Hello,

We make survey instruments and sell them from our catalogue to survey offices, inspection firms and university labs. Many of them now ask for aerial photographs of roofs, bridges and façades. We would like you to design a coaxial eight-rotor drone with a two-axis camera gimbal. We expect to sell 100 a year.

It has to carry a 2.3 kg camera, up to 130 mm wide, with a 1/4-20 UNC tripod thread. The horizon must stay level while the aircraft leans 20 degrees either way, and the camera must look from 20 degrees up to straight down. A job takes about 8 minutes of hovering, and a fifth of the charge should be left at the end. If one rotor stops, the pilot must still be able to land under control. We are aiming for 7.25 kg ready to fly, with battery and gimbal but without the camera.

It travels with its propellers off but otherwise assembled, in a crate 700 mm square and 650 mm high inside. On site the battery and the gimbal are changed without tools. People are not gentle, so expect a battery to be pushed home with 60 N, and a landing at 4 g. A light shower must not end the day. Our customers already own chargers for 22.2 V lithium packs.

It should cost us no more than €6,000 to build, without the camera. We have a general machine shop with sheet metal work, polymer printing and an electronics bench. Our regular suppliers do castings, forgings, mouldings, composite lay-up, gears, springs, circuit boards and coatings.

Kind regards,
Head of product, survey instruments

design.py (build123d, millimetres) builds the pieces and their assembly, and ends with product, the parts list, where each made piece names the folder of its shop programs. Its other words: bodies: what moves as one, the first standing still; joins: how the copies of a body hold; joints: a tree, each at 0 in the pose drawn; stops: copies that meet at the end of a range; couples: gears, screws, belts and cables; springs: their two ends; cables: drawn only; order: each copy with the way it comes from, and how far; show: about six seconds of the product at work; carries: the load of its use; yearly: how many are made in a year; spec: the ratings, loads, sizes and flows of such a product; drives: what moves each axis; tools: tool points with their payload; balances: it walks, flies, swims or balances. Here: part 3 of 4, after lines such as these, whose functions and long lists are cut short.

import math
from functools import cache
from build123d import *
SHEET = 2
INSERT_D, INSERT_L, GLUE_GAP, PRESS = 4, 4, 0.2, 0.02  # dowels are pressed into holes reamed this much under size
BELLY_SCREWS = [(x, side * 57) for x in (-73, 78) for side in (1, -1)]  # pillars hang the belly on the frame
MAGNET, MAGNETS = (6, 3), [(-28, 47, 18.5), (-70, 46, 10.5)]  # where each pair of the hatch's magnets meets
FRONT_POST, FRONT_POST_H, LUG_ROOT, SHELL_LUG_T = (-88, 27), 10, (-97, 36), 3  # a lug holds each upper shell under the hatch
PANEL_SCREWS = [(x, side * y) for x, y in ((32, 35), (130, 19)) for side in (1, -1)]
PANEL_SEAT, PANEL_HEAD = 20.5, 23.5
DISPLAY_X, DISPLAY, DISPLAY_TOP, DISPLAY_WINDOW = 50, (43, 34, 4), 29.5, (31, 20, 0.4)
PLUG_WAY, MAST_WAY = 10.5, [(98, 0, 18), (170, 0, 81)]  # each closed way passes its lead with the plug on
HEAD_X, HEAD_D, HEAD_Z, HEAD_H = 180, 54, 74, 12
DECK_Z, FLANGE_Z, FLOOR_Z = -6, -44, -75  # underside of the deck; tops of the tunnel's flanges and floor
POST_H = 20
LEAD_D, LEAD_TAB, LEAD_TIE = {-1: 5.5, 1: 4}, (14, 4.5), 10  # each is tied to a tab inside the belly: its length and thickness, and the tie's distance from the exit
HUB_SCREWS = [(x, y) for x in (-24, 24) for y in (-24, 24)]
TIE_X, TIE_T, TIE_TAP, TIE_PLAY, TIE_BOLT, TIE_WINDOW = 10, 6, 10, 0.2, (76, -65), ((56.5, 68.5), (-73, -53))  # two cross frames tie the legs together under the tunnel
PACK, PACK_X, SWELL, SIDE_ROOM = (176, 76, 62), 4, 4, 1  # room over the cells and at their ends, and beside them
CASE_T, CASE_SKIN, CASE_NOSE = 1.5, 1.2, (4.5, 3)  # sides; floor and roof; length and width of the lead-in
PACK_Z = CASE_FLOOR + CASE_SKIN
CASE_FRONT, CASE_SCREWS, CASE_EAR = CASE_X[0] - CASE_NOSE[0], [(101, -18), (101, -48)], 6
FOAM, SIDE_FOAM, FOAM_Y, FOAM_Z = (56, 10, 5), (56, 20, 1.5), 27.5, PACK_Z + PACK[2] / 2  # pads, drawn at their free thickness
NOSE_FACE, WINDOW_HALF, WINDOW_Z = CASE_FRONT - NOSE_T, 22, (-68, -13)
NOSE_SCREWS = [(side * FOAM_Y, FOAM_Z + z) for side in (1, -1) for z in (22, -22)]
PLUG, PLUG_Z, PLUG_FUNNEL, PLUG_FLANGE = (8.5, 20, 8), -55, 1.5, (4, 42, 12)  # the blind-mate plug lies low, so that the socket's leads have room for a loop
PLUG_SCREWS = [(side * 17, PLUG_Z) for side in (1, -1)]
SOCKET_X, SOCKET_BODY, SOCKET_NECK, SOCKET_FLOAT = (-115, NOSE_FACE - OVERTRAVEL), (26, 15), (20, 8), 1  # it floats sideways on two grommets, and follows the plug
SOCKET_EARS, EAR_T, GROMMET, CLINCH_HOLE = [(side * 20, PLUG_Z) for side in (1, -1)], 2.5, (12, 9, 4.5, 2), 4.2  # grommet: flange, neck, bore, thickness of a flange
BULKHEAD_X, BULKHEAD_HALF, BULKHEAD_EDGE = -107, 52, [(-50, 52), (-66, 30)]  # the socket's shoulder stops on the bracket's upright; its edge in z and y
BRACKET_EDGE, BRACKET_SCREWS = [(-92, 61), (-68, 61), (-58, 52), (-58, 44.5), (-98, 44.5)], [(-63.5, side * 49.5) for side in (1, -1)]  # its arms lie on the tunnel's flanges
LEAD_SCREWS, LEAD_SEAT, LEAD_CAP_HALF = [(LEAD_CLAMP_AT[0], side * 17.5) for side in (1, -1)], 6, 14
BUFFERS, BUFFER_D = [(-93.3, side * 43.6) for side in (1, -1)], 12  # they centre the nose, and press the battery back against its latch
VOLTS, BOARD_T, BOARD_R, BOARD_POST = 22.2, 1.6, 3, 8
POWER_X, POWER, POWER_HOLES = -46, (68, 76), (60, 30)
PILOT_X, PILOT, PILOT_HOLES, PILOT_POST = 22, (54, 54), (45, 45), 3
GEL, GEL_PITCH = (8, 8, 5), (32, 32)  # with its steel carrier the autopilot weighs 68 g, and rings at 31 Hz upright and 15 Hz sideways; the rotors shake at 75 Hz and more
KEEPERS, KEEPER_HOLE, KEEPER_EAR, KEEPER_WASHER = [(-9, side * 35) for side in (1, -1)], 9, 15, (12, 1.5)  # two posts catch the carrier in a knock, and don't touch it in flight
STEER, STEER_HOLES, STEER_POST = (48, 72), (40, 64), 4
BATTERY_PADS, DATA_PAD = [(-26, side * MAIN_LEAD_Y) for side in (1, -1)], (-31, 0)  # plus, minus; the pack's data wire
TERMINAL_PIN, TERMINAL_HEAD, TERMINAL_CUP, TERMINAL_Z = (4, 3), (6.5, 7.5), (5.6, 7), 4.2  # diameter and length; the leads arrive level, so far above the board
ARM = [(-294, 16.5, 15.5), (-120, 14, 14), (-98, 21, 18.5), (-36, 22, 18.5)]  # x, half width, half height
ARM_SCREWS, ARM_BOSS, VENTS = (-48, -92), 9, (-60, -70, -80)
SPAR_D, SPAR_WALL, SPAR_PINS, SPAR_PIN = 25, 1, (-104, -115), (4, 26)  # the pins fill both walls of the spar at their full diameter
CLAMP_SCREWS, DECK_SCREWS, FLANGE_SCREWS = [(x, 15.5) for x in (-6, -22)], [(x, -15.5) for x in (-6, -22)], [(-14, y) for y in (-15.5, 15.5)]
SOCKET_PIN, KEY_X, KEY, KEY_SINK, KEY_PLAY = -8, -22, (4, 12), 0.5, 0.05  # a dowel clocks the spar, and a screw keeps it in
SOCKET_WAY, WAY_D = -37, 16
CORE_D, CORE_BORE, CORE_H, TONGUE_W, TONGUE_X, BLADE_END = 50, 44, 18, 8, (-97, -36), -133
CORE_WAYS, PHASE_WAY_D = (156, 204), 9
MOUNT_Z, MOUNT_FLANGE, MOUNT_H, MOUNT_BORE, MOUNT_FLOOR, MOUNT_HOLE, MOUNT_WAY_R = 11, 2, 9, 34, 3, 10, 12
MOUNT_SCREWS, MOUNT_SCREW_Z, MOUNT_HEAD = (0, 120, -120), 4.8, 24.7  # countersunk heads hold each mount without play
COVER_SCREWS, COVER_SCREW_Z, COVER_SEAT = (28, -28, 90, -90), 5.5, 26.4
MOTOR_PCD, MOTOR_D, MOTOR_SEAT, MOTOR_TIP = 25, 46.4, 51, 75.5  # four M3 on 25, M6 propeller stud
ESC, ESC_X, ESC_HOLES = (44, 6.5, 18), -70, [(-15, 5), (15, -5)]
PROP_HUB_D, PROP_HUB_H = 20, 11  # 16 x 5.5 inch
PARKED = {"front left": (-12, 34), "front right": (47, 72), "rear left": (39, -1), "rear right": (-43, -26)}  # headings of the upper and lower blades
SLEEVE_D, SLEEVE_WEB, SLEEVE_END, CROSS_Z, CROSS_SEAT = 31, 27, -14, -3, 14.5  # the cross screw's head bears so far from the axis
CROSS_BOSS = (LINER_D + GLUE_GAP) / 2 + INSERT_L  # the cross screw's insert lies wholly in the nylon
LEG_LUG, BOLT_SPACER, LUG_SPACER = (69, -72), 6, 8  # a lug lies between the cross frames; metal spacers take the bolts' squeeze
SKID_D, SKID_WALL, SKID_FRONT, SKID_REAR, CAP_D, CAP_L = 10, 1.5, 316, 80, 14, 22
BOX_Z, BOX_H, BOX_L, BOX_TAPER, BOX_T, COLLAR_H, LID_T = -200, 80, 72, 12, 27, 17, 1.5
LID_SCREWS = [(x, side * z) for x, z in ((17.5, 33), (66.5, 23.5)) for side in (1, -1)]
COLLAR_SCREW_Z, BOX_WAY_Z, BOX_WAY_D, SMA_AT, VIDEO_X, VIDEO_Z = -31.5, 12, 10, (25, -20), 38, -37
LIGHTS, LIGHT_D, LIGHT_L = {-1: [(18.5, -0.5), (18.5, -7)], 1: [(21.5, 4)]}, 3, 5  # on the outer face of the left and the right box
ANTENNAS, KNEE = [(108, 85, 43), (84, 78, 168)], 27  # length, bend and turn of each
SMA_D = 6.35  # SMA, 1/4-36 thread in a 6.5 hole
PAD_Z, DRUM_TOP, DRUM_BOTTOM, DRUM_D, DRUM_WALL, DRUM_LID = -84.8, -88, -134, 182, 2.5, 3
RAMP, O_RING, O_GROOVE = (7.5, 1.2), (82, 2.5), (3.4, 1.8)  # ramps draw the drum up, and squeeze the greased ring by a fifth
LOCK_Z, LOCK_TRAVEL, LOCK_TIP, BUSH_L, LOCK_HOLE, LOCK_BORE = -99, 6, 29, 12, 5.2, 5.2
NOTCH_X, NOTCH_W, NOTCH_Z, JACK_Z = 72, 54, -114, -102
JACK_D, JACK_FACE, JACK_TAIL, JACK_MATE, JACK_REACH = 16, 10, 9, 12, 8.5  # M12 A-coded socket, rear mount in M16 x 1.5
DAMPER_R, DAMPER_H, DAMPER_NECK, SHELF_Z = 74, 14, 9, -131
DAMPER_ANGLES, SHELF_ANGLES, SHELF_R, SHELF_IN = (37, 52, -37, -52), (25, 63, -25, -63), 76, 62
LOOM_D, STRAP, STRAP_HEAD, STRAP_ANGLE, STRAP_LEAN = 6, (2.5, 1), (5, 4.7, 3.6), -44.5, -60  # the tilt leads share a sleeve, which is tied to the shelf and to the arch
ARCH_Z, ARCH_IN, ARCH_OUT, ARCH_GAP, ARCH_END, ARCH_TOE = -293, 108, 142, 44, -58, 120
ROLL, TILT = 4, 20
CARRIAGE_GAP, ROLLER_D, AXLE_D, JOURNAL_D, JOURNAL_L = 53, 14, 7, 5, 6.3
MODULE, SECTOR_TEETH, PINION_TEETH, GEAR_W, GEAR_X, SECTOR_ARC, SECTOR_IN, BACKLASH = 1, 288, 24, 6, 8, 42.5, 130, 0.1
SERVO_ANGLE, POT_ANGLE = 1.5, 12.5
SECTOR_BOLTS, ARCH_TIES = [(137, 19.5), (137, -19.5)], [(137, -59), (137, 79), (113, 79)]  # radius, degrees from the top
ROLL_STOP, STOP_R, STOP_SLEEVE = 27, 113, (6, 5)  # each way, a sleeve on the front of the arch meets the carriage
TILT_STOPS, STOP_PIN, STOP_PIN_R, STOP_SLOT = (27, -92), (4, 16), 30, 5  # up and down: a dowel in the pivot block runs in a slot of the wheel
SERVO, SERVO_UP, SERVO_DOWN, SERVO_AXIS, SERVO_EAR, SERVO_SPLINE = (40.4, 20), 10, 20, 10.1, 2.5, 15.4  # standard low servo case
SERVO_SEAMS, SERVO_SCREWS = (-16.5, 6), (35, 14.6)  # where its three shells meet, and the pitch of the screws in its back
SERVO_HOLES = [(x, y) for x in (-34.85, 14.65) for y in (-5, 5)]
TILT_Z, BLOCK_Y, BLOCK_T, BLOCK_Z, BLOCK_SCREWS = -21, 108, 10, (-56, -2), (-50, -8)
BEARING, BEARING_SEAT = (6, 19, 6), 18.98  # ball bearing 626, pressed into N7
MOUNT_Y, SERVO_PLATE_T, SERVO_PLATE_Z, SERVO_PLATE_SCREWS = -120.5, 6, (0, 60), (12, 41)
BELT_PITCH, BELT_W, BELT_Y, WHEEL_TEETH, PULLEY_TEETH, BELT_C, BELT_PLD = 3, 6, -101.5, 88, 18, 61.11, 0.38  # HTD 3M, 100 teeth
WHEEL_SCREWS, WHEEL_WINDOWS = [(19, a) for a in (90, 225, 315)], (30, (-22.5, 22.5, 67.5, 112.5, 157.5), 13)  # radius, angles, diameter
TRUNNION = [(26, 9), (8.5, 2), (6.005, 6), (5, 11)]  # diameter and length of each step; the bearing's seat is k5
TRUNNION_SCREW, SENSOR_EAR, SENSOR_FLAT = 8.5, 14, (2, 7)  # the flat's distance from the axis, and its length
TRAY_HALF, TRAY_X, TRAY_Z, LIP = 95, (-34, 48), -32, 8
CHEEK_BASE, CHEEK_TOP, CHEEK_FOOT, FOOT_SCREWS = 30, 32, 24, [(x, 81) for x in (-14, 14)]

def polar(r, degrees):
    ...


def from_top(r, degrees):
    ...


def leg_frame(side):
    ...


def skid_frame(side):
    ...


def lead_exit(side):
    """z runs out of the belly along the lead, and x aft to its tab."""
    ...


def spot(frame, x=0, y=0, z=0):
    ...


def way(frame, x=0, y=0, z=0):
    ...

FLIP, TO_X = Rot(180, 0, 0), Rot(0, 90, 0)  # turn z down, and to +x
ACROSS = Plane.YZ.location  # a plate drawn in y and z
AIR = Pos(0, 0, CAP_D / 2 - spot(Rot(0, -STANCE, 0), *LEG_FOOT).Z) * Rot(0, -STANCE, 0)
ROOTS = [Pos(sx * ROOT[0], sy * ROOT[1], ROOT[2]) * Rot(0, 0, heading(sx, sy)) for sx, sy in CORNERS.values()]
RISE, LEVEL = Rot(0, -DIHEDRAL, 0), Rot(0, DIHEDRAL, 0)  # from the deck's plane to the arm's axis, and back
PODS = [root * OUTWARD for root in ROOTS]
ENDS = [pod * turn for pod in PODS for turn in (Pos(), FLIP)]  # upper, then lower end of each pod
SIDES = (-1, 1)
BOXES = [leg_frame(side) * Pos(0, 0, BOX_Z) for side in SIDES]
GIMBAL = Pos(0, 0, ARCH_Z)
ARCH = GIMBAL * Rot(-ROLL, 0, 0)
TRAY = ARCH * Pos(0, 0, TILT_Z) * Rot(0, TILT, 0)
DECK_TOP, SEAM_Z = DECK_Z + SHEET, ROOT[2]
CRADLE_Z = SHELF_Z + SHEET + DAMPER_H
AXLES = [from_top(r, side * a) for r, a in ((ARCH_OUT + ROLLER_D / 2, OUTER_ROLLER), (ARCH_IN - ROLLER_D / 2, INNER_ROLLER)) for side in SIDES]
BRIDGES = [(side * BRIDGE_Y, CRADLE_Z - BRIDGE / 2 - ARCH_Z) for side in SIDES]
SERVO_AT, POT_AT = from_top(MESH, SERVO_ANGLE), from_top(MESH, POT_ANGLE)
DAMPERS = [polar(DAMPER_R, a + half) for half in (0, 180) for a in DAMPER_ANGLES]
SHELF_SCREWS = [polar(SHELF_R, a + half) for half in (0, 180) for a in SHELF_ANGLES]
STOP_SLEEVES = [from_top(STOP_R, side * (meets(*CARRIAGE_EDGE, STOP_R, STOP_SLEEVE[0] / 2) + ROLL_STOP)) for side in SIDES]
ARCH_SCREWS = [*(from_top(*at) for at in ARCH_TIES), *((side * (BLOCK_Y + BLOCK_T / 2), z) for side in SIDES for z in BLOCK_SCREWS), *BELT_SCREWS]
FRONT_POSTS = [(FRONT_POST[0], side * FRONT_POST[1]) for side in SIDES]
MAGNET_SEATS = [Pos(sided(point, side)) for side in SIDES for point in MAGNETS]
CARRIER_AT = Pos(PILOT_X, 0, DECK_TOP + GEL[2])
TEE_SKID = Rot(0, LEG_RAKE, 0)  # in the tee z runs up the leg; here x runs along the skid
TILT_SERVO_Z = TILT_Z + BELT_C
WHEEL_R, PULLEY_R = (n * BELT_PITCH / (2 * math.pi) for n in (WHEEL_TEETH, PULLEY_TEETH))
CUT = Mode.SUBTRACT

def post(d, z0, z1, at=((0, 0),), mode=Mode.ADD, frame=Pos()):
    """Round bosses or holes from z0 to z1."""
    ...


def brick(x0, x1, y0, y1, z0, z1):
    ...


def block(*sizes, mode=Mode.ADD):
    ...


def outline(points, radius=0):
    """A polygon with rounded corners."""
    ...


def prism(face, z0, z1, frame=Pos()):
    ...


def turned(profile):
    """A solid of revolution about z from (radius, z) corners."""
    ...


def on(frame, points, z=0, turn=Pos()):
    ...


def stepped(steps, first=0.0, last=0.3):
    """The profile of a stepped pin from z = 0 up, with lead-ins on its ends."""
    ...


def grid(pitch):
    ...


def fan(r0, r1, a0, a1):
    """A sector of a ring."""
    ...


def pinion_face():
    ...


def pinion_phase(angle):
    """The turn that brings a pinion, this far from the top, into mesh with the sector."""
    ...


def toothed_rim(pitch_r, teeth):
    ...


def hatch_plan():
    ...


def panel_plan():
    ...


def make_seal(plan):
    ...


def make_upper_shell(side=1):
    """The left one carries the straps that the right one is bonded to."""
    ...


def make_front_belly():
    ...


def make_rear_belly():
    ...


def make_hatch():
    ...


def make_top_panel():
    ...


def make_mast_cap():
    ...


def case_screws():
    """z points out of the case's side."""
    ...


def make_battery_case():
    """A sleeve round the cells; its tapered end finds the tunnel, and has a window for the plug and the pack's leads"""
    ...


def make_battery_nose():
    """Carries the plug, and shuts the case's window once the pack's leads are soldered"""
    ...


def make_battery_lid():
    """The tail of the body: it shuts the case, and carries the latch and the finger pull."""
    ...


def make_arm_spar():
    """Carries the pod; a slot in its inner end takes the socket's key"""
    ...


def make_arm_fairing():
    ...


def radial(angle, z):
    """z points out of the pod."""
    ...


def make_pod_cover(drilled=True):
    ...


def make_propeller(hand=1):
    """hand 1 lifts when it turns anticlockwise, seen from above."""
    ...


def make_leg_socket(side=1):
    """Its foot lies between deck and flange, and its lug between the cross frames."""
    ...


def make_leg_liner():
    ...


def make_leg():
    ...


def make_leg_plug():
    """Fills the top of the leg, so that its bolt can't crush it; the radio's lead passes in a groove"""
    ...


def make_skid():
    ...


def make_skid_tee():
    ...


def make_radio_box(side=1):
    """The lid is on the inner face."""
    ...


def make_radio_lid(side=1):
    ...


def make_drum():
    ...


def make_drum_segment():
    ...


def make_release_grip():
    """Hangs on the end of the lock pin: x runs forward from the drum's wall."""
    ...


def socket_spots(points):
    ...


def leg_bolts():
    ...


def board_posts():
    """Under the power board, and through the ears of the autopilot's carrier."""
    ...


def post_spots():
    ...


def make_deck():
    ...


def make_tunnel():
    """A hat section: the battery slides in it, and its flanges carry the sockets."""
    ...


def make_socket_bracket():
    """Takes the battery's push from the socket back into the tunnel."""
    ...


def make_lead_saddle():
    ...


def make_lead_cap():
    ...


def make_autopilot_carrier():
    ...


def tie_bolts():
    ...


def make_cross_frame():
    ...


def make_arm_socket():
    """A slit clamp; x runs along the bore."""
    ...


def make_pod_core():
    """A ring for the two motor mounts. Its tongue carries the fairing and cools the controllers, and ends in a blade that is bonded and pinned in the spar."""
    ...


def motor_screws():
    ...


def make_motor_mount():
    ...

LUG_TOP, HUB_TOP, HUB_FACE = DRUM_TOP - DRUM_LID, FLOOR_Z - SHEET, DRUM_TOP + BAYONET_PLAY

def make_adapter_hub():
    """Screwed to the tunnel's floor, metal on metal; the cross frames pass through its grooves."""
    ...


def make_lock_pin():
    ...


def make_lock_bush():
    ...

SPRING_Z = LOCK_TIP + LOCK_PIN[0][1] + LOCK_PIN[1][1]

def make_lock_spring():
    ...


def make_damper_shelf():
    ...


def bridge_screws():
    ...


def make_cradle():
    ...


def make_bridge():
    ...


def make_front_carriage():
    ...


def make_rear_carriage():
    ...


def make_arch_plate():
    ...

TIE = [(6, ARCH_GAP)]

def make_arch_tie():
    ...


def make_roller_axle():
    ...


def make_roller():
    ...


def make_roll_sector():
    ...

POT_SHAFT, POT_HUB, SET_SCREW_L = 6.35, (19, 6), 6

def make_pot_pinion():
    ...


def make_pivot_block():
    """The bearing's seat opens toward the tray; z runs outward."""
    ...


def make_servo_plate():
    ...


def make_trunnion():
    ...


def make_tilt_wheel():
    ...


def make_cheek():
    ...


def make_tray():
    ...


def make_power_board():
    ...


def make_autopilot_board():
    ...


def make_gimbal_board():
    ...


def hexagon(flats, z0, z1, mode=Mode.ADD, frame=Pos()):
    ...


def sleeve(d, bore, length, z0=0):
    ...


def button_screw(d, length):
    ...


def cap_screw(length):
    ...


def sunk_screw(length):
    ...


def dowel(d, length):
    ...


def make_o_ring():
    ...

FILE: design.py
def make_lid_screw():
    with BuildPart() as screw:
        add(turned([(0, -6.5), (0.2, -6.5), (1.1, -4.74), (1.1, 0), (2.1, 0), (2.1, 1.06), (1.4, 1.83), (0, 1.83)]))
        block(-1, 1, -0.25, 0.25, 0.9, 2, mode=CUT)
        block(-0.25, 0.25, -1, 1, 0.9, 2, mode=CUT)
    return screw.part


def make_set_screw():
    with BuildPart() as screw:
        add(turned([(0, -SET_SCREW_L), (1.15, -SET_SCREW_L), (1.5, 0.36 - SET_SCREW_L), (1.5, 0), (0, 0)]))
        hexagon(1.5, -2, 0, CUT)
    return screw.part


@cache
def nut(d, flats, high, collar=0):
    with BuildPart() as made:
        hexagon(flats, 0, high)
        if collar:
            add(turned([(0, high), (0.47 * flats, high), (0.4 * flats, high + collar), (0, high + collar)]))
        post(d, 0, high + collar, mode=CUT)
    return made.part


def make_clinch_nut():
    with BuildPart() as made:  # M3
        post(6.3, 0, 1.5)
        post(CLINCH_HOLE, -0.9, 0)
        post(3, -1, 2, mode=CUT)
    return made.part


def make_magnet():
    with BuildPart() as magnet:
        add(turned(stepped([MAGNET], 0.2, 0.2)))
    return magnet.part


MOTOR_BEARINGS = (0.5, 29)  # 685: 5 x 11 x 5


def make_motor_base():
    with BuildPart() as base:
        with BuildSketch():
            Circle(20)
            with Locations(motor_screws()):
                Circle(1.5, mode=CUT)
            with PolarLocations(MOTOR_PCD / 2 + 0.5, 4):
                Circle(4, mode=CUT)
        extrude(amount=4)
        post(15, 0, 34)
        post(9, 0, 34, mode=CUT)
        post(11, 0, MOTOR_BEARINGS[0] + 5, mode=CUT)
        post(11, MOTOR_BEARINGS[1], 34, mode=CUT)
    return base.part

def make_motor_stator():
    """41 x 20, 24 slots."""
    with BuildPart() as stator:
        with BuildSketch(Plane.XY.offset(10)):
            Circle(20.5)
            Circle(7.5, mode=CUT)
            with PolarLocations(17.5, 24, 7.5):
                Rectangle(8, 0.7, mode=CUT)
        extrude(amount=20)
        with BuildSketch(Plane.XY.offset(6.5)):
            with PolarLocations(16, 24):
                Rectangle(6.6, 2.6)
        extrude(amount=28)
    return stator.part


def make_motor_bell():
    r = MOTOR_D / 2
    with BuildPart() as bell:
        add(turned([(0, 0.3), (2.47, 0.3), (2.47, 34.3), (6, 34.3), (6, 44), (r - 2.5, 35.8), (r - 1, 35.8), (r - 1, 6), (r, 6), (r, 37), (r - 1.5, 39),
                    (9, 47), (9, MOTOR_SEAT), (3, MOTOR_SEAT), (3, MOTOR_TIP - 0.6), (2.4, MOTOR_TIP), (0, MOTOR_TIP)]))
        with BuildSketch(Plane.XY.offset(10)):
            with PolarLocations(r - 1.6, 22):
                Rectangle(1.6, 4.6)  # magnets
        extrude(amount=20)
        window = fan(11.5, r - 3.2, -21, 21)
        add([prism(window.fillet_2d(2.5, window.vertices()), 35, 50, Rot(0, 0, 60 * k)) for k in range(6)], mode=CUT)
    return bell.part


def cased(size, radius=1.5):
    with BuildPart() as unit:
        with BuildSketch():
            RectangleRounded(size[0], size[1], radius)
        extrude(amount=size[2])
    return unit.part


def make_speed_controller():
    """It lies on z = 0."""
    with BuildPart() as controller:
        add(cased((ESC[0], ESC[2], ESC[1])))
        post(3.2, 0, ESC[1], ESC_HOLES, CUT)
    return controller.part


def make_pack():
    with BuildPart() as pack:
        Box(*PACK, align=(Align.CENTER, Align.CENTER, Align.MIN))
        fillet(pack.edges().filter_by(Axis.X), 4)
    return pack.part


PLUG_BACK = CASE_FRONT + PLUG_FLANGE[0]


def make_battery_plug():
    with BuildPart() as plug:
        add(prism(outline(grid(PLUG[1:])), NOSE_FACE - PLUG[0], CASE_FRONT, Pos(0, 0, PLUG_Z) * ACROSS))
        chamfer(plug.edges().group_by(Axis.X)[0], 1)
        add(prism(outline(grid(PLUG_FLANGE[1:])), CASE_FRONT, PLUG_BACK, Pos(0, 0, PLUG_Z) * ACROSS))
        post(3, CASE_FRONT, PLUG_BACK, PLUG_SCREWS, CUT, ACROSS)
    return plug.part


EAR_X = BULKHEAD_X + GROMMET[3]
GROMMET_H = 2 * GROMMET[3] + EAR_T


def make_battery_socket():
    """Its ears lie in line with the contacts, and its shoulder bears on the bracket."""
    (back, face), axis = SOCKET_X, Pos(0, 0, PLUG_Z) * ACROSS
    mouth = lambda x, wider: outline(grid((PLUG[1] + 0.2 + 2 * wider, PLUG[2] + 0.2 + 2 * wider))).moved(axis * Pos(0, 0, x))
    with BuildPart() as socket:
        add([prism(outline(grid(SOCKET_BODY), 2), BULKHEAD_X, face, axis), prism(outline(grid(SOCKET_NECK), 2), back, BULKHEAD_X, axis)])
        with BuildSketch(Plane.YZ.offset(EAR_X)):
            with Locations((0, PLUG_Z)):
                SlotCenterToCenter(2 * SOCKET_EARS[0][0], GROMMET[0] + 2)
            with Locations(SOCKET_EARS):
                Circle(GROMMET[1] / 2, mode=CUT)
        extrude(amount=EAR_T)
        loft([mouth(face, PLUG_FUNNEL), mouth(face - PLUG_FUNNEL, 0), mouth(face - PLUG[0] - 0.5, 0)], ruled=True, mode=CUT)
    return socket.part


def make_battery_terminal():
    """It stands on z = 0; the lead is soldered in its cup from -x."""
    (pin_d, pin_l), (head_d, head_h), (cup_d, cup_l), cup = TERMINAL_PIN, TERMINAL_HEAD, TERMINAL_CUP, Pos(0, 0, TERMINAL_Z) * TO_X
    with BuildPart() as terminal:
        post(pin_d, -pin_l, 0)
        post(head_d, 0, head_h)
        post(cup_d, -cup_l, 0, frame=cup)
        post(3.8, -cup_l, -1, mode=CUT, frame=cup)
    return terminal.part


def make_grommet():
    flange, neck, bore, t = GROMMET
    with BuildPart() as grommet:
        add(sleeve(flange, bore, GROMMET_H))
        add(sleeve(flange + 1, neck, EAR_T, t), mode=CUT)
    return grommet.part


def make_grommet_bush():
    with BuildPart() as bush:
        add([sleeve(GROMMET[2], 3.2, GROMMET_H), sleeve(GROMMET[0], 3.2, 0.5, GROMMET_H)])
    return bush.part


def make_display():
    with BuildPart() as display:
        add(cased(DISPLAY))
        add(prism(outline(grid(DISPLAY_WINDOW[:2]), 1), DISPLAY[2] - DISPLAY_WINDOW[2], DISPLAY[2]), mode=CUT)
    return display.part


def make_status_light():
    r = LIGHT_D / 2
    with BuildPart() as light:
        add(turned([(0, -LIGHT_L), (r, -LIGHT_L), (r, 0), (r + 0.6, 0), (r + 0.6, 0.4), (r - 0.5, 1), (0, 1)]))
    return light.part


def make_cable_tie(reach, corner, d=LOOM_D):
    """Drawn tight round a sleeve along y, and round what lies above it: up to reach, with corners of this radius."""
    r, (wide, thick), (long, across, high) = d / 2, STRAP, STRAP_HEAD
    with BuildPart() as tie:
        with BuildSketch(Plane.XZ):
            for grown, mode in ((thick, Mode.ADD), (0, CUT)):
                Circle(r + grown, mode=mode)
                with Locations((0, (reach + grown) / 2)):
                    RectangleRounded(2 * (r + grown), reach + grown, min(corner + grown, r - 0.01), mode=mode)
                Rectangle(2 * (r + grown), reach / 2, align=(Align.CENTER, Align.MIN), mode=mode)
        extrude(amount=wide / 2, both=True)
        add(prism(outline(grid((long, across)), 1), -r - high, -r))
    return tie.part


def make_lead_tie(side):
    return make_cable_tie(LEAD_D[side] / 2 + LEAD_TAB[1] - STRAP[1] + 0.05, 0.1, LEAD_D[side])


def make_receiver():
    with BuildPart() as receiver:
        post(42, 0, 2)
        block(-12.5, 12.5, -12.5, 12.5, 2, 7)  # ceramic patch
    return receiver.part


def make_lead_bush():
    r = WAY_D / 2
    with BuildPart() as bush:
        add(turned([(r - 0.8, -SHEET - 1.5), (r - 0.2, -SHEET - 1.5), (r + 0.5, -SHEET - 0.3), (r + 0.5, -SHEET), (r, -SHEET), (r, 0), (r + 1.2, 0), (r + 1.2, 1), (r, 1), (r - 0.8, 0.3)]))
    return bush.part


def make_skid_cap():
    with BuildPart() as cap:
        post(CAP_D, -2, CAP_L - 2)
        fillet(cap.edges().filter_by(GeomType.CIRCLE), 1)
        post(0.97 * SKID_D, 0, CAP_L, mode=CUT)
    return cap.part


def make_damper():
    neck, top = DAMPER_NECK / 2, DAMPER_H
    with BuildPart() as damper:
        with BuildSketch(Plane.XZ):
            with BuildLine():
                Polyline((6.5, 0), (neck, 0), (neck, -SHEET), (7, -SHEET), (6.5, -SHEET - 1.6), (3, -SHEET - 1.6), (3, top + SHEET + 1.6), (6.5, top + SHEET + 1.6), (7, top + SHEET), (neck, top + SHEET), (neck, top), (6.5, top))
                ThreePointArc((6.5, top), (8.3, top / 2), (6.5, 0))
            make_face()
        revolve(axis=Axis.Z)
    return damper.part


def make_antenna_socket():
    """A threaded barrel through a wall; its flange bears on z = 0."""
    with BuildPart() as socket:
        post(SMA_D, 0, 11)
        hexagon(8, -2, 0)
        post(4.6, 9, 11, mode=CUT)
    return socket.part


def make_payload_socket():
    with BuildPart() as socket:
        post(JACK_D, -JACK_TAIL, JACK_FACE)
        post(20, -3, 0)
        post(JACK_MATE, 1, JACK_FACE, mode=CUT)
    return socket.part


def make_antenna(length, bend):
    knee = Pos(0, 0, KNEE) * Rot(0, bend, 0)
    with BuildPart() as antenna:
        post(9.5, 0, KNEE)
        with Locations((0, 0, KNEE)):
            Sphere(4.5, rotation=(90, 0, 0))
        add(turned([(0, 0), (3.8, 0), (3.5, length / 3), (2.7, length - 1), (1.9, length), (0, length)]).moved(knee))
        post(SMA_D, 0, 7, mode=CUT)
    return antenna.part


def make_payload_plug():
    with BuildPart() as plug:
        add(turned([(0, -JACK_REACH), (JACK_MATE / 2, -JACK_REACH), (JACK_MATE / 2, 0), (7.5, 0), (7.5, 11), (9.5, 12), (9.5, 32), (8.5, 33), (0, 33)]))
        boot = [(0, 0), (7.5, 0), (7.5, 17), (6.3, 17), (6.3, 19), (7.5, 19), (7.5, 22), (6.3, 22), (6.3, 24), (7, 24), (6.5, 29), (0, 29)]
        add(turned(boot).moved(Pos(0, 0, 23) * Rot(90, 0, 0)))
    return plug.part


def make_video_plug():
    with BuildPart() as plug:
        add(turned([(2.3, -5), (4.2, -5), (4.7, -4.5), (4.7, 0), (7, 0), (7, 16), (4.5, 20), (3.2, 36), (2.3, 36)]))
    return plug.part


def make_camera_plug():
    with BuildPart() as plug:
        add(turned([(0, 0), (2.6, 0), (3.4, 8), (0, 8)]))
        block(-3.5, 3.5, -5.5, 5.5, 8, 22)
        block(-1.4, 1.4, -3.2, 3.2, 22, 28)
    return plug.part


def make_supply_plug():
    with BuildPart() as plug:
        add(turned([(0, 0), (2.6, 0), (4, 6), (4, 21), (3.2, 21), (3.2, 29), (2.5, 29), (2.5, 23), (0, 23)]))
        block(2, 4, -0.6, 0.6, 24, 29, mode=CUT)  # keyway of the shroud
    return plug.part


def make_servo_case():
    middle = SERVO_AXIS - SERVO[0] / 2
    with BuildPart() as case:
        with BuildSketch(Plane.XY.offset(-SERVO_DOWN)):
            with Locations((middle, 0)):
                RectangleRounded(*SERVO, 1.5)
        extrude(amount=SERVO_DOWN + SERVO_UP)
        with BuildSketch():
            with Locations((middle, 0)):
                RectangleRounded(54.5, SERVO[1], 1.6)
            with Locations(SERVO_HOLES):
                Circle(2.2, mode=CUT)
        extrude(amount=SERVO_EAR)
        post(13, SERVO_UP, SERVO_UP + 1.6)
        post(6.1, SERVO_UP - 3, SERVO_UP + 2, mode=CUT)
        for z in SERVO_SEAMS:
            with BuildSketch(Plane((middle, 0, z))):
                Rectangle(SERVO[0] + 1, SERVO[1] + 1)
                RectangleRounded(SERVO[0] - 0.6, SERVO[1] - 0.6, 1.2, mode=CUT)
            extrude(amount=0.3, mode=CUT)
        for head in on(Pos(middle, 0), grid(SERVO_SCREWS), -SERVO_DOWN):
            post(4, 0, 1.5, mode=CUT, frame=head)
            post(3.4, 0.3, 1.5, frame=head)
            add([brick(-1, 1, -0.25, 0.25, 0, 1).moved(head * Rot(0, 0, turn)) for turn in (0, 90)], mode=CUT)
    return case.part


def make_servo_output():
    with BuildPart() as output:
        post(5.9, SERVO_UP - 2.9, SERVO_SPLINE)  # 25-tooth spline
        post(3, SERVO_SPLINE - 6, SERVO_SPLINE, mode=CUT)
    return output.part


SERVO_HUB, SERVO_WEB = SERVO_UP + 2.1, 2


def splined_hub(end):
    post(5.9, SERVO_HUB, SERVO_SPLINE, mode=CUT)
    post(3.2, SERVO_HUB, end, mode=CUT)
    post(6.4, SERVO_SPLINE + SERVO_WEB, end, mode=CUT)


def make_servo_pinion():
    end = CARRIAGE_GAP / 2 + SHEET + SERVO_EAR - GEAR_X
    with BuildPart() as pinion:
        extrude(pinion_face().moved(Pos(0, 0, end - GEAR_W)), amount=GEAR_W)
        post(11, SERVO_HUB, end)
        splined_hub(end)
    return pinion.part


def make_servo_pulley():
    middle, half = BELT_Y - MOUNT_Y, BELT_W / 2 + 0.3
    with BuildPart() as pulley:
        extrude(toothed_rim(PULLEY_R, PULLEY_TEETH).moved(Pos(0, 0, middle)), amount=half, both=True)
        for side in SIDES:
            post(2 * PULLEY_R + 3.5, middle + side * half, middle + side * (half + 0.7))
        post(11, SERVO_HUB, middle)
        splined_hub(middle + half + 1)
    return pulley.part


BELT_LEAN = math.asin((WHEEL_R - PULLEY_R) / BELT_C)
BELT_RUN, BELT_WRAP = BELT_C * math.cos(BELT_LEAN), WHEEL_R * (math.pi / 2 + BELT_LEAN)
BELT_HALF = BELT_WRAP + BELT_RUN + PULLEY_R * (math.pi / 2 - BELT_LEAN)


def belt_point(s, h):
    """s along the pitch line from the bottom of the wheel, h outside it."""
    side, s = math.copysign(1, s), abs(s)
    if s < BELT_WRAP:
        x, y = polar(WHEEL_R + h, math.degrees(s / WHEEL_R) - 90)
    elif s < BELT_WRAP + BELT_RUN:
        x, y = polar(WHEEL_R + h, math.degrees(BELT_LEAN))
        x, y = x - (s - BELT_WRAP) * math.sin(BELT_LEAN), y + (s - BELT_WRAP) * math.cos(BELT_LEAN)
    else:
        x, y = polar(PULLEY_R + h, 90 - math.degrees((BELT_HALF - s) / PULLEY_R))
        y += BELT_C
    return side * x, y


BELT_PHASE = -math.radians(TILT) * WHEEL_R % BELT_PITCH  # the first tooth past the bottom of the wheel
PULLEY_PHASE = math.degrees(BELT_PHASE / PULLEY_R)


def make_belt():
    tooth = [(-0.85, 0), (-0.72, 0.6), (-0.35, 1), (0.35, 1), (0.72, 0.6), (0.85, 0)]
    count = round(2 * BELT_HALF / BELT_PITCH)
    round_loop = lambda s: (s + BELT_HALF) % (2 * BELT_HALF) - BELT_HALF
    inside = [belt_point(round_loop(BELT_PHASE + k * BELT_PITCH + u), 0.03 - BELT_PLD - depth) for k in range(count) for u, depth in tooth]
    back = [belt_point(side * s, 0.8) for s in (BELT_WRAP, BELT_WRAP + BELT_RUN) for side in SIDES]
    with BuildPart() as belt:
        with BuildSketch():
            with BuildLine():
                ThreePointArc(back[0], belt_point(0, 0.8), back[1])
                ThreePointArc(back[2], belt_point(BELT_HALF, 0.8), back[3])
                Line(back[0], back[2])
                Line(back[1], back[3])
            make_face()
            add(outline(inside), mode=CUT)
        extrude(amount=BELT_W / 2, both=True)
    return belt.part


POT_D, POT_L, POT_BUSH = 22.2, 18.6, 9.5


def make_roll_pot():
    with BuildPart() as pot:
        post(POT_D, -POT_L, 0)
        chamfer(pot.edges().sort_by(Axis.Z)[0], 0.8)
        post(POT_BUSH, 0, 8)
        add([brick(POT_D / 2 - 3.5, POT_D / 2 + 0.3, -2, 2, -POT_L - 0.4, -1).rotate(Axis.Z, a) for a in (50, 230)])  # the clips that hold its back
        post(POT_SHAFT + 0.06, -3, 8, mode=CUT)
    return pot.part


def make_roll_pot_shaft():
    with BuildPart() as shaft:
        post(POT_SHAFT, -2.9, CARRIAGE_GAP / 2 + SHEET - GEAR_X)
    return shaft.part


def make_tilt_sensor():
    with BuildPart() as sensor:
        with BuildSketch():
            SlotOverall(2 * SENSOR_EAR + 7, 7)
            with Locations([(side * SENSOR_EAR, 0) for side in SIDES]):
                Circle(1.6, mode=CUT)
        extrude(amount=2)
        post(20, 0, 7)
        post(9.1, 0, 7, mode=CUT)
    return sensor.part


def make_tilt_sensor_rotor():
    with BuildPart() as rotor:
        post(9, 0.5, 7)
        add(Solid.make_cylinder(TRUNNION[-1][0] / 2 + 0.02, 8) & brick(-4, SENSOR_FLAT[0], -4, 4, 0, 8), mode=CUT)
    return rotor.part


# ---- Where the copies lie
def face_of(frame, side, x):
    """A plate's face at side * x, with z pointing away from the middle, for points given in y and z."""
    return lambda points: [frame * ACROSS * Pos(y, z, side * x) * (Pos() if side > 0 else FLIP) for y, z in points]


def parked(pod, degrees):
    return Rot(0, 0, degrees - math.degrees(math.atan2(way(pod, x=1).Y, way(pod, x=1).X)))


SPINS = [pod * parked(pod, degrees) for pod, pair in zip(PODS, PARKED.values()) for degrees in pair]
BELLS = [spin * (FLIP if k % 2 else Pos()) * Pos(0, 0, MOUNT_Z) for k, spin in enumerate(SPINS)]
MOTORS = [end * Pos(0, 0, MOUNT_Z) for end in ENDS]
PROP_Z = MOUNT_Z + MOTOR_SEAT + PROP_HUB_H / 2
LOCK = Pos(0, 0, LOCK_Z) * Rot(0, -90, 0)
CROSSES = [leg_frame(side) * Pos(0, 0, CROSS_Z) * TO_X for side in SIDES]
COLLARS = [box * Pos(-CROSS_SEAT - 1, 0, COLLAR_SCREW_Z) * TO_X * FLIP for box in BOXES]
LIDS = [box * Rot(90 * side, 0, 0) * Pos(0, 0, BOX_T / 2 - LID_T) for box, side in zip(BOXES, SIDES)]
AERIALS = [*(box * Pos(BOX_L - 2, 0, 0) * TO_X for box in BOXES), LIDS[1] * Pos(*SMA_AT, 0)]
CARRIAGE_X, ARCH_X = CARRIAGE_GAP / 2 + SHEET, ARCH_GAP / 2 + SHEET
ROLLERS = [at for side in SIDES for at in face_of(GIMBAL, side, CARRIAGE_GAP / 2 - JOURNAL_L + 0.15)(AXLES)]
ROLL_SERVO = face_of(GIMBAL, -1, -CARRIAGE_X - SERVO_EAR)([SERVO_AT])[0]
ROLL_POT = face_of(GIMBAL, -1, -CARRIAGE_X)([POT_AT])[0]
POT_GEAR = GIMBAL * ACROSS * Pos(*POT_AT, GEAR_X) * Rot(0, 0, pinion_phase(POT_ANGLE))
STEER_AT = Pos(0, 0, CRADLE_Z - STEER_POST - BOARD_T)
OUT = {side: Plane((0, 0, 0), x_dir=(-side, 0, 0), z_dir=(0, side, 0)).location for side in SIDES}  # y up, z outward
PIVOTS = [ARCH * Pos(0, side * BLOCK_Y, TILT_Z) * OUT[side] for side in SIDES]
TRUNNIONS = [TRAY * Pos(0, side * (TRAY_HALF + SHEET), 0) * OUT[side] for side in SIDES]
TILT_SERVO = ARCH * Plane((0, MOUNT_Y, TILT_SERVO_Z), x_dir=(0, 0, 1), z_dir=(0, 1, 0)).location
SENSOR = PIVOTS[0] * Pos(0, 0, BLOCK_T)
POWER_AT, PILOT_AT = Pos(POWER_X, 0, DECK_TOP + BOARD_POST), CARRIER_AT * Pos(0, 0, SHEET + PILOT_POST)
KEEPER_TOPS = on(Pos(PILOT_X, 0, DECK_TOP), KEEPERS, BOARD_POST)
TERMINALS = on(POWER_AT, BATTERY_PADS, BOARD_T)
TEES = [skid_frame(side) * TEE_SKID.inverse() for side in SIDES]
LAMPS = [box * Pos(x, side * BOX_T / 2, z) * OUT[side] for box, side in zip(BOXES, SIDES) for x, z in LIGHTS[side]]
SHELF_STRAP = Rot(0, 0, STRAP_ANGLE) * Pos(SHELF_IN + LOOM_D / 2 - 0.05, 0, SHELF_Z - LOOM_D / 2)
ARCH_STRAP = ARCH * Pos(0, *from_top(*ARCH_TIES[0])) * Rot(STRAP_LEAN, 0, 0) * Pos(0, 0, -LOOM_D) * Rot(0, 0, -90)
LEAD_STRAPS = {side: lead_exit(side) * Pos((PLUG_WAY - d) / 2, 0, -LEAD_TIE) * ACROSS for side, d in LEAD_D.items()}  # y runs out along the lead
JACK = Pos(NOTCH_X - DRUM_WALL, 0, JACK_Z) * TO_X
CAMERA_PLUG = TRAY * Pos(-22, -58, 12) * Rot(0, 170, 0)
SUPPLY_PLUG = TRAY * Pos(12, 60, TRAY_Z + 4) * Rot(0, 0, 230) * TO_X
LINERS = [*(end * Rot(0, 0, CORE_WAYS[0]) * Pos(CORE_BORE / 2, 0, 0) * TO_X for end in ENDS), *(motor * Pos(0, MOUNT_WAY_R, -MOUNT_FLOOR) for motor in MOTORS)]
HERE = [Pos()]
CONTROLLERS = [end * Pos(ESC_X, TONGUE_W / 2, 0) * Rot(-90, 0, 0) for end in ENDS]
FOAM_PADS = [*(Pos(PACK_X + x, 0, PACK_Z + PACK[2]) * Rot(0, 0, 90) for x in (-66, 0, 66)),
             *(Pos(PACK_X + way * PACK[0] / 2, side * FOAM_Y, FOAM_Z) * Rot(0, 90 * way, 0) for way in SIDES for side in SIDES)]
SIDE_PADS = [Pos(PACK_X + x, side * PACK[1] / 2, FOAM_Z) * Rot(-90 * side, 0, 0) for side in SIDES for x in (-50, 50)]
LUG_BOLTS = [ACROSS * Pos(y, z) for y, z in tie_bolts()]
SECTOR_AT = [from_top(*at) for at in SECTOR_BOLTS]
FEET = [(x, side * y) for side in SIDES for x, y in FOOT_SCREWS]


def copies(piece, places):
    return [AIR * place * piece for place in places]


if __name__ == "__main__":
    assembly = Compound(children=[
        *copies(make_tunnel(), HERE),  # Battery tunnel
        *copies(make_cross_frame(), [ACROSS * Pos(0, 0, side * TIE_X - TIE_T / 2) for side in SIDES]),  # Cross frame
        *copies(make_deck(), [Pos(0, 0, DECK_Z)]),  # Deck
        *copies(make_arm_socket(), [root * RISE for root in ROOTS]),  # Arm socket
        *copies(dowel(*KEY), on(Pos(), socket_spots([(KEY_X, 0)]), DECK_Z - KEY_SINK, FLIP)),  # Arm key
        *copies(make_leg_socket(-1), HERE),  # Left leg socket
        *copies(make_leg_socket(1), HERE),  # Right leg socket
        *copies(button_screw(3, 8), [*on(Pos(), socket_spots(FLANGE_SCREWS), FLANGE_Z - SHEET, FLIP), *on(Pos(), socket_spots(DECK_SCREWS), DECK_TOP)]),  # Frame screw
        *copies(button_screw(3, 30), on(Pos(), socket_spots(CLAMP_SCREWS), DECK_TOP)),  # Arm clamp screw
        *copies(button_screw(3, 12), on(Pos(), socket_spots([(SOCKET_PIN, 0)]), DECK_TOP)),  # Arm pin screw
        *copies(cap_screw(50), on(Pos(), leg_bolts(), DECK_TOP)),  # Socket bolt
        *copies(sleeve(BOLT_SPACER, 3.2, DECK_Z - FLANGE_Z), on(Pos(), leg_bolts(), FLANGE_Z)),  # Socket spacer
        *copies(sleeve(LUG_SPACER, 4.2, 2 * TIE_X - TIE_T), [at * Pos(0, 0, TIE_T / 2 - TIE_X) for at in LUG_BOLTS]),  # Lug spacer
        *copies(button_screw(4, 35), [at * Pos(0, 0, -TIE_X - TIE_T / 2) * FLIP for at in LUG_BOLTS]),  # Lug bolt
        *copies(nut(4, 7, 3.2, 1.8), [at * Pos(0, 0, TIE_X + TIE_T / 2) for at in LUG_BOLTS]),  # Lug nut
        *copies(sleeve(6, 3, POST_H), [*on(Pos(), PANEL_SCREWS, DECK_TOP), *on(Pos(), BUFFERS, DECK_Z - POST_H)]),  # Shell post
        *copies(sleeve(6, 3, FRONT_POST_H), on(Pos(), FRONT_POSTS, DECK_TOP)),  # Front post
        *copies(sleeve(6, 3, BOARD_POST), on(Pos(), board_posts(), DECK_TOP)),  # Board post
        *copies(sunk_screw(6), on(Pos(), post_spots(), DECK_Z, FLIP)),  # Deck screw
        *copies(sleeve(BUFFER_D, 5.8, POST_H), on(Pos(), BUFFERS, DECK_Z - POST_H)),  # Battery buffer
        *copies(button_screw(3, 8), on(Pos(), BUFFERS, DECK_TOP)),  # Buffer screw
        *copies(make_lead_bush(), on(Pos(), socket_spots([(SOCKET_WAY, 0)]), DECK_TOP)),  # Lead bush
        *copies(make_power_board(), [POWER_AT]),  # Power board
        *copies(make_battery_terminal(), TERMINALS),  # Battery terminal
        *copies(cased(GEL, 0.5), on(CARRIER_AT, grid(GEL_PITCH), -GEL[2])),  # Autopilot damper
        *copies(make_autopilot_carrier(), [CARRIER_AT]),  # Autopilot carrier
        *copies(sleeve(6, 3.2, PILOT_POST), on(CARRIER_AT, grid(PILOT_HOLES), SHEET)),  # Autopilot spacer
        *copies(make_autopilot_board(), [PILOT_AT]),  # Autopilot board
        *copies(button_screw(3, 8), on(PILOT_AT, grid(PILOT_HOLES), BOARD_T)),  # Autopilot screw
        *copies(sleeve(KEEPER_WASHER[0], 3.2, KEEPER_WASHER[1]), KEEPER_TOPS),  # Keeper washer
        *copies(button_screw(3, 5), [*on(POWER_AT, grid(POWER_HOLES), BOARD_T), *(top * Pos(0, 0, KEEPER_WASHER[1]) for top in KEEPER_TOPS)]),  # Board screw
        *copies(make_socket_bracket(), HERE),  # Socket bracket
        *copies(make_clinch_nut(), on(Pos(), BRACKET_SCREWS, FLANGE_Z + SHEET)),  # Bracket nut
        *copies(button_screw(3, 8), on(Pos(), BRACKET_SCREWS, FLANGE_Z - SHEET, FLIP)),  # Bracket screw
        *copies(make_battery_socket(), HERE),  # Battery socket
        *copies(make_clinch_nut(), on(ACROSS, SOCKET_EARS, BULKHEAD_X - SHEET, FLIP)),  # Battery socket nut
        *copies(make_grommet(), on(ACROSS, SOCKET_EARS, BULKHEAD_X)),  # Socket grommet
        *copies(make_grommet_bush(), on(ACROSS, SOCKET_EARS, BULKHEAD_X)),  # Grommet bush
        *copies(button_screw(3, 12), on(ACROSS, SOCKET_EARS, BULKHEAD_X + GROMMET_H + 0.5)),  # Battery socket screw
        *copies(make_lead_saddle(), HERE),  # Lead saddle
        *copies(make_lead_cap(), HERE),  # Lead cap
        *copies(make_clinch_nut(), on(Pos(), LEAD_SCREWS, DECK_Z, FLIP)),  # Lead clamp nut
        *copies(button_screw(3, 14), on(Pos(), LEAD_SCREWS, LEAD_SEAT)),  # Lead clamp screw
        *copies(make_battery_case(), HERE),  # Battery case
        *copies(make_pack(), [Pos(PACK_X, 0, PACK_Z)]),  # Battery pack
        *copies(make_battery_nose(), HERE),  # Battery nose
        *copies(make_battery_plug(), HERE),  # Battery plug
        *copies(button_screw(3, 6), on(ACROSS, [*PLUG_SCREWS, *NOSE_SCREWS], NOSE_FACE, FLIP)),  # Nose screw
        *copies(cased(FOAM), FOAM_PADS),  # Cell pad
        *copies(cased(SIDE_FOAM), SIDE_PADS),  # Cell side pad
        *copies(make_battery_lid(), HERE),  # Battery lid
        *copies(button_screw(3, 5), [seat * Pos(0, 0, CASE_T) for seat in case_screws()]),  # Case screw
        *copies(make_front_belly(), HERE),  # Front belly
        *copies(make_rear_belly(), HERE),  # Rear belly
        *copies(button_screw(3, 8), [*on(Pos(), BELLY_SCREWS[:2], FLANGE_Z + SHEET), *on(Pos(), BELLY_SCREWS[2:], FLANGE_Z)]),  # Belly screw
        *copies(make_upper_shell(-1), HERE),  # Left upper shell
        *copies(make_upper_shell(1), HERE),  # Right upper shell
        *copies(button_screw(3, 8), on(Pos(), FRONT_POSTS, DECK_TOP + FRONT_POST_H + SHELL_LUG_T)),  # Shell screw
        *copies(make_seal(hatch_plan()), HERE),  # Hatch seal
        *copies(make_seal(panel_plan()), HERE),  # Panel seal
        *copies(make_hatch(), HERE),  # Hatch
        *copies(make_magnet(), [seat * turn for turn in (FLIP, Pos()) for seat in MAGNET_SEATS]),  # Magnet
        *copies(make_top_panel(), HERE),  # Top panel
        *copies(button_screw(3, 16), on(Pos(), PANEL_SCREWS, PANEL_HEAD)),  # Panel screw
        *copies(make_display(), [Pos(DISPLAY_X, 0, DISPLAY_TOP - DISPLAY[2])]),  # Display
        *copies(make_receiver(), [Pos(HEAD_X, 0, HEAD_Z + 4)]),  # Satellite receiver
        *copies(make_mast_cap(), [Pos(HEAD_X, 0, HEAD_Z + HEAD_H)]),  # Mast cap
        *copies(make_arm_spar(), PODS),  # Arm spar
        *copies(dowel(*SPAR_PIN), [pod * Pos(x, 0, -SPAR_PIN[1] / 2) for pod in PODS for x in SPAR_PINS]),  # Spar pin
        *copies(make_arm_fairing(), PODS),  # Arm fairing
        *copies(make_pod_core(), PODS),  # Pod core
        *copies(make_speed_controller(), CONTROLLERS),  # Speed controller
        *copies(button_screw(3, 12), [at for frame in CONTROLLERS for at in on(frame, ESC_HOLES, ESC[1])]),  # Controller screw
        *copies(button_screw(3, 12), [end * Pos(x, 0, ARM[-1][2]) for end in ENDS for x in ARM_SCREWS]),  # Arm screw
        *copies(make_motor_mount(), MOTORS),  # Motor mount

        *copies(sunk_screw(8), [end * radial(a, MOUNT_SCREW_Z) * Pos(0, 0, MOUNT_HEAD) for end in ENDS for a in MOUNT_SCREWS]),  # Mount screw
        *copies(sleeve(PHASE_WAY_D + 0.4, PHASE_WAY_D - 1.6, MOUNT_FLOOR), LINERS),  # Wire liner
        *copies(make_motor_base(), MOTORS),  # Motor base
        *copies(make_motor_stator(), MOTORS),  # Motor stator
        *copies(sleeve(11, 5, 5), [motor * Pos(0, 0, z) for motor in MOTORS for z in MOTOR_BEARINGS]),  # Motor bearing
        *copies(make_motor_bell(), BELLS),  # Motor bell
        *copies(cap_screw(6), [at for motor in MOTORS for at in on(motor, motor_screws(), -MOUNT_FLOOR, FLIP)]),  # Motor screw
        *copies(make_pod_cover(), ENDS),  # Pod cover
        *copies(button_screw(3, 10), [end * Rot(0, 0, a) * Pos(COVER_SEAT, 0, COVER_SCREW_Z) * TO_X for end in ENDS for a in COVER_SCREWS]),  # Cover screw
        *copies(make_propeller(1), [spin * Pos(0, 0, PROP_Z) for spin in SPINS[::2]]),  # Upper propeller
        *copies(make_propeller(-1), [spin * Pos(0, 0, -PROP_Z) for spin in SPINS[1::2]]),  # Lower propeller
        *copies(sleeve(12, 6.4, 1.6), [bell * Pos(0, 0, MOTOR_SEAT + PROP_HUB_H) for bell in BELLS]),  # Propeller washer
        *copies(nut(6, 10, 5.2, 1.8), [bell * Pos(0, 0, MOTOR_SEAT + PROP_HUB_H + 1.6) for bell in BELLS]),  # Propeller nut
        *copies(make_leg_liner(), [leg_frame(side) for side in SIDES]),  # Leg liner
        *copies(make_leg(), [leg_frame(side) for side in SIDES]),  # Leg
        *copies(make_leg_plug(), [leg_frame(side) for side in SIDES]),  # Leg plug
        *copies(cap_screw(30), [at * Pos(0, 0, -CROSS_SEAT) * FLIP for at in CROSSES]),  # Leg screw
        *copies(cap_screw(6), COLLARS),  # Collar screw
        *copies(sleeve(INSERT_D, 3, INSERT_L, -INSERT_L), [*(at * Pos(0, 0, CROSS_BOSS) for at in CROSSES), *COLLARS, *on(Pos(), SHELF_SCREWS, SHELF_Z + SHEET, FLIP), *on(Pos(), BELLY_SCREWS, FLANGE_Z - SHEET), *case_screws(), *on(ACROSS, NOSE_SCREWS, CASE_FRONT, FLIP)]),  # Insert
        *copies(make_skid_tee(), TEES),  # Skid tee
        *copies(make_skid(), [skid_frame(side) for side in SIDES]),  # Skid
        *copies(make_skid_cap(), [skid_frame(side) * Pos(x, 0, 0) * Rot(0, turn, 0) for side in SIDES for x, turn in ((-SKID_FRONT, 90), (SKID_REAR, -90))]),  # Skid cap
        *copies(make_radio_box(-1), BOXES[:1]),  # Left radio box
        *copies(make_radio_box(1), BOXES[1:]),  # Right radio box
        *copies(make_radio_lid(-1), LIDS[:1]),  # Left radio lid
        *copies(make_radio_lid(1), LIDS[1:]),  # Right radio lid
        *copies(make_lid_screw(), [at for lid in LIDS for at in on(lid, LID_SCREWS, LID_T)]),  # Lid screw
        *copies(cased((34, 36, 7)), [LIDS[0] * Pos(42, 0, 1.6 + LID_T - BOX_T)]),  # Control radio
        *copies(cased((34, 36, 9)), [LIDS[1] * Pos(42, 0, 1.6 + LID_T - BOX_T)]),  # Video transmitter
        *copies(make_status_light(), LAMPS),  # Status light
        *copies(make_antenna_socket(), AERIALS),  # Antenna socket
        *copies(nut(SMA_D, 8, 2), [at * Pos(0, 0, wall) for at, wall in zip(AERIALS, (2, 2, LID_T))]),  # Antenna nut
        *copies(make_antenna(*ANTENNAS[0][:2]), [AERIALS[0] * Pos(0, 0, 4.5) * Rot(0, 0, ANTENNAS[0][2])]),  # Control antenna
        *copies(make_antenna(*ANTENNAS[1][:2]), [AERIALS[1] * Pos(0, 0, 4.5) * Rot(0, 0, ANTENNAS[1][2])]),  # Video antenna
        *copies(make_video_plug(), [BOXES[1] * Pos(VIDEO_X, 0, VIDEO_Z) * FLIP]),  # Video plug
        *copies(make_adapter_hub(), HERE),  # Adapter hub
        *copies(sunk_screw(8), on(Pos(), HUB_SCREWS, FLOOR_Z)),  # Hub screw
        *copies(make_o_ring(), [Pos(0, 0, (HUB_FACE + DRUM_TOP - O_GROOVE[1]) / 2)]),  # Bayonet ring
        *copies(make_drum(), HERE),  # Drum
        *copies(make_drum_segment(), HERE),  # Drum segment
        *copies(make_lock_pin(), [LOCK * Pos(0, 0, LOCK_TIP)]),  # Lock pin
        *copies(make_lock_spring(), [LOCK * Pos(0, 0, SPRING_Z)]),  # Lock spring
        *copies(make_lock_bush(), [LOCK * Pos(0, 0, DRUM_D / 2 - BUSH_L)]),  # Lock bush
        *copies(make_release_grip(), [Pos(-DRUM_D / 2, 0, LOCK_Z) * Rot(0, 0, 180)]),  # Release grip
        *copies(cap_screw(8), [LOCK * Pos(0, 0, DRUM_D / 2 + 10)]),  # Grip screw
        *copies(make_payload_socket(), [JACK]),  # Payload socket
        *copies(nut(JACK_D, 19, 3), [JACK * Pos(0, 0, DRUM_WALL)]),  # Payload socket nut
        *copies(make_payload_plug(), [JACK * Pos(0, 0, JACK_FACE)]),  # Payload plug
        *copies(make_damper_shelf(), [Pos(0, 0, SHELF_Z) * Rot(0, 0, half) for half in (0, 180)]),  # Damper shelf
        *copies(cap_screw(8), on(Pos(), SHELF_SCREWS, SHELF_Z, FLIP)),  # Shelf screw
        *copies(make_damper(), on(Pos(), DAMPERS, SHELF_Z + SHEET)),  # Damper
        *copies(make_cradle(), [Pos(0, 0, CRADLE_Z)]),  # Cradle
        *copies(make_bridge(), [GIMBAL * Pos(0, y, z) for y, z in BRIDGES]),  # Bridge
        *copies(button_screw(3, 8), on(Pos(), bridge_screws(), CRADLE_Z + SHEET)),  # Cradle screw
        *copies(make_front_carriage(), [GIMBAL * ACROSS * Pos(0, 0, -CARRIAGE_X)]),  # Front carriage plate
        *copies(make_rear_carriage(), [GIMBAL * ACROSS * Pos(0, 0, CARRIAGE_GAP / 2)]),  # Rear carriage plate
        *copies(button_screw(3, 8), [at for side in SIDES for at in face_of(GIMBAL, side, CARRIAGE_X)([*AXLES, *BRIDGES])]),  # Carriage screw
        *copies(make_roller_axle(), on(GIMBAL * ACROSS, AXLES, -CARRIAGE_GAP / 2)),  # Roller axle
        *copies(make_roller(), ROLLERS),  # Roller
        *copies(make_gimbal_board(), [STEER_AT]),  # Gimbal board
        *copies(sleeve(6, 3.2, STEER_POST), on(STEER_AT, grid(STEER_HOLES), BOARD_T)),  # Gimbal board spacer
        *copies(button_screw(3, 12), on(Pos(), grid(STEER_HOLES), CRADLE_Z + SHEET)),  # Gimbal board screw
        *copies(nut(3, 5.5, 2.4, 1.6), on(STEER_AT, grid(STEER_HOLES), 0, FLIP)),  # Gimbal board nut
        *copies(make_servo_case(), [ROLL_SERVO, TILT_SERVO]),  # Servo case
        *copies(make_servo_output(), [ROLL_SERVO, TILT_SERVO]),  # Servo output
        *copies(button_screw(3, 10), on(ROLL_SERVO, SERVO_HOLES, 0, FLIP)),  # Roll servo screw
        *copies(nut(3, 5.5, 2.4, 1.6), on(ROLL_SERVO, SERVO_HOLES, SERVO_EAR + SHEET)),  # Roll servo nut
        *copies(button_screw(4, 8), on(TILT_SERVO, SERVO_HOLES, SERVO_EAR)),  # Tilt servo screw
        *copies(button_screw(3, 6), [servo * Pos(0, 0, SERVO_SPLINE + SERVO_WEB) for servo in (ROLL_SERVO, TILT_SERVO)]),  # Spline screw
        *copies(make_servo_pinion(), [ROLL_SERVO * Rot(0, 0, -pinion_phase(SERVO_ANGLE))]),  # Servo pinion
        *copies(make_roll_pot(), [ROLL_POT]),  # Roll potentiometer
        *copies(make_roll_pot_shaft(), [ROLL_POT]),  # Roll potentiometer shaft
        *copies(nut(POT_BUSH, 13, 2.2), [ROLL_POT * Pos(0, 0, SHEET)]),  # Potentiometer nut
        *copies(make_pot_pinion(), [POT_GEAR]),  # Sensor pinion
        *copies(make_set_screw(), [POT_GEAR * Pos(POT_SHAFT / 2 + SET_SCREW_L, 0, GEAR_W + POT_HUB[1] / 2) * TO_X]),  # Pinion set screw
        *copies(make_arch_plate(), [ARCH * ACROSS * Pos(0, 0, x) for x in (-ARCH_X, ARCH_GAP / 2)]),  # Arch plate
        *copies(make_arch_tie(), on(ARCH * ACROSS, [*(from_top(*at) for at in ARCH_TIES), *STOP_SLEEVES], -ARCH_GAP / 2)),  # Arch tie
        *copies(button_screw(3, 8), [*face_of(ARCH, -1, ARCH_X)([*ARCH_SCREWS, *SECTOR_AT]), *face_of(ARCH, 1, ARCH_X)([*ARCH_SCREWS, *STOP_SLEEVES])]),  # Arch screw
        *copies(sleeve(STOP_SLEEVE[0], 3.2, STOP_SLEEVE[1]), face_of(ARCH, -1, ARCH_X)(STOP_SLEEVES)),  # Roll stop
        *copies(button_screw(3, 14), face_of(ARCH, -1, ARCH_X + STOP_SLEEVE[1])(STOP_SLEEVES)),  # Roll stop screw
        *copies(make_roll_sector(), [ARCH * ACROSS * Pos(0, 0, GEAR_X)]),  # Roll sector
        *copies(sleeve(6, 3, ARCH_GAP / 2 + GEAR_X), on(ARCH * ACROSS, SECTOR_AT, -ARCH_GAP / 2)),  # Sector post
        *copies(sleeve(6, 3.2, ARCH_GAP / 2 - GEAR_X - GEAR_W), on(ARCH * ACROSS, SECTOR_AT, GEAR_X + GEAR_W)),  # Sector spacer
        *copies(button_screw(3, 25), face_of(ARCH, 1, ARCH_X)(SECTOR_AT)),  # Sector screw
        *copies(make_pivot_block(), PIVOTS),  # Pivot block
        *copies(dowel(*STOP_PIN), [PIVOTS[0] * Pos(0, -STOP_PIN_R, -STOP_PIN[1] / 2)]),  # Tilt stop pin
        *copies(sleeve(BEARING[1], 10.8, BEARING[2]), PIVOTS),  # Tilt bearing outer ring
        *copies(sleeve(10.2, BEARING[0], BEARING[2]), PIVOTS),  # Tilt bearing inner ring
        *copies(make_servo_plate(), [ARCH * Pos(0, MOUNT_Y, 0) * OUT[-1]]),  # Servo plate
        *copies(make_servo_pulley(), [TILT_SERVO * Rot(0, 0, -PULLEY_PHASE)]),  # Servo pulley
        *copies(make_belt(), [ARCH * Pos(0, BELT_Y, TILT_Z) * OUT[-1]]),  # Tilt belt
        *copies(make_tilt_sensor(), [SENSOR]),  # Tilt sensor
        *copies(make_tilt_sensor_rotor(), [SENSOR * Rot(0, 0, -TILT)]),  # Tilt sensor rotor
        *copies(button_screw(3, 8), on(SENSOR, [(side * SENSOR_EAR, 0) for side in SIDES], 2)),  # Sensor screw
        *copies(make_trunnion(), TRUNNIONS),  # Trunnion
        *copies(make_tilt_wheel(), TRUNNIONS[:1]),  # Tilt wheel
        *copies(make_cheek(), [TRAY * Rot(0, 0, turn) for turn in (180, 0)]),  # Cheek
        *copies(button_screw(3, 8), [*(at for pin in TRUNNIONS for at in on(pin, [(0, side * TRUNNION_SCREW) for side in SIDES], -SHEET, FLIP)), *on(TRUNNIONS[0], [polar(*at) for at in WHEEL_SCREWS], -SHEET, FLIP)]),  # Cheek screw
        *copies(make_tray(), [TRAY]),  # Tray
        *copies(button_screw(3, 10), on(TRAY, FEET, TRAY_Z + SHEET)),  # Tray screw
        *copies(nut(3, 5.5, 2.4, 1.6), on(TRAY, FEET, TRAY_Z - SHEET, FLIP)),  # Tray nut
        *copies(make_cable_tie(LOOM_D / 2 + SHEET + 0.05, 0.1), [SHELF_STRAP]),  # Upper cable tie
        *copies(make_cable_tie(LOOM_D + TIE[0][0] / 2, TIE[0][0] / 2), [ARCH_STRAP]),  # Lower cable tie
        *copies(make_lead_tie(-1), [LEAD_STRAPS[-1]]),  # Payload cable tie
        *copies(make_lead_tie(1), [LEAD_STRAPS[1]]),  # Camera cable tie
        *copies(make_camera_plug(), [CAMERA_PLUG]),  # Camera plug
        *copies(make_supply_plug(), [SUPPLY_PLUG]),  # Camera supply plug
    ])


# ---- The product
def each(name, *numbers):
    """Copies 1 to n of a piece, or those in the given lists."""
    return [f"{name}-{k}" for k in (range(1, numbers[0] + 1) if isinstance(numbers[0], int) else [k for part in numbers for k in part])]


def at(frame, x=0, y=0, z=0):
    return [round(v, 3) for v in spot(AIR * frame, x, y, z)]


def toward(frame, x=0, y=0, z=0):
    return [round(v, 6) for v in way(AIR * frame, x, y, z).normalized()]


def made(folder, material, finish, **more):
    return {"folder": folder, "material": material, "finish": finish, **more}


def unit(name, material, finish, grams, threads=()):
    return {"bought": name, "material": material, "finish": finish, "grams": grams, **({"threads": list(threads)} if threads else {})}


def screw(name, finish="blackened steel"):
    return {"bought": name, "finish": finish}


def thread(d, pitch, z0, z1, xy=(0, 0), male=False):
    return {"male": male, "d": d, "pitch": pitch, "from": [*xy, z0], "to": [*xy, z1]}


def spacer(length):
    return unit(f"aluminium round spacer M3 x {length}, threaded, outside 6", "aluminium", "plain aluminium", round(0.06 * length, 2), [thread(3, 0.5, 0, length)])


def plain_spacer(size, length, d=6):
    return unit(f"aluminium round spacer M{size} x {length}, plain, outside {d}", "aluminium", "plain aluminium", round(0.0015 * d * d * length, 2))


def foam(name, grams):
    return unit(f"self-adhesive closed-cell foam {name}", "foam", "black rubber", grams)


def put(names, frame, direction, travel, **more):
    return {"put": [names] if isinstance(names, str) else names, "from": toward(frame, *direction), "travel": travel, **more}


def first(*names):
    return {"put": list(names)}
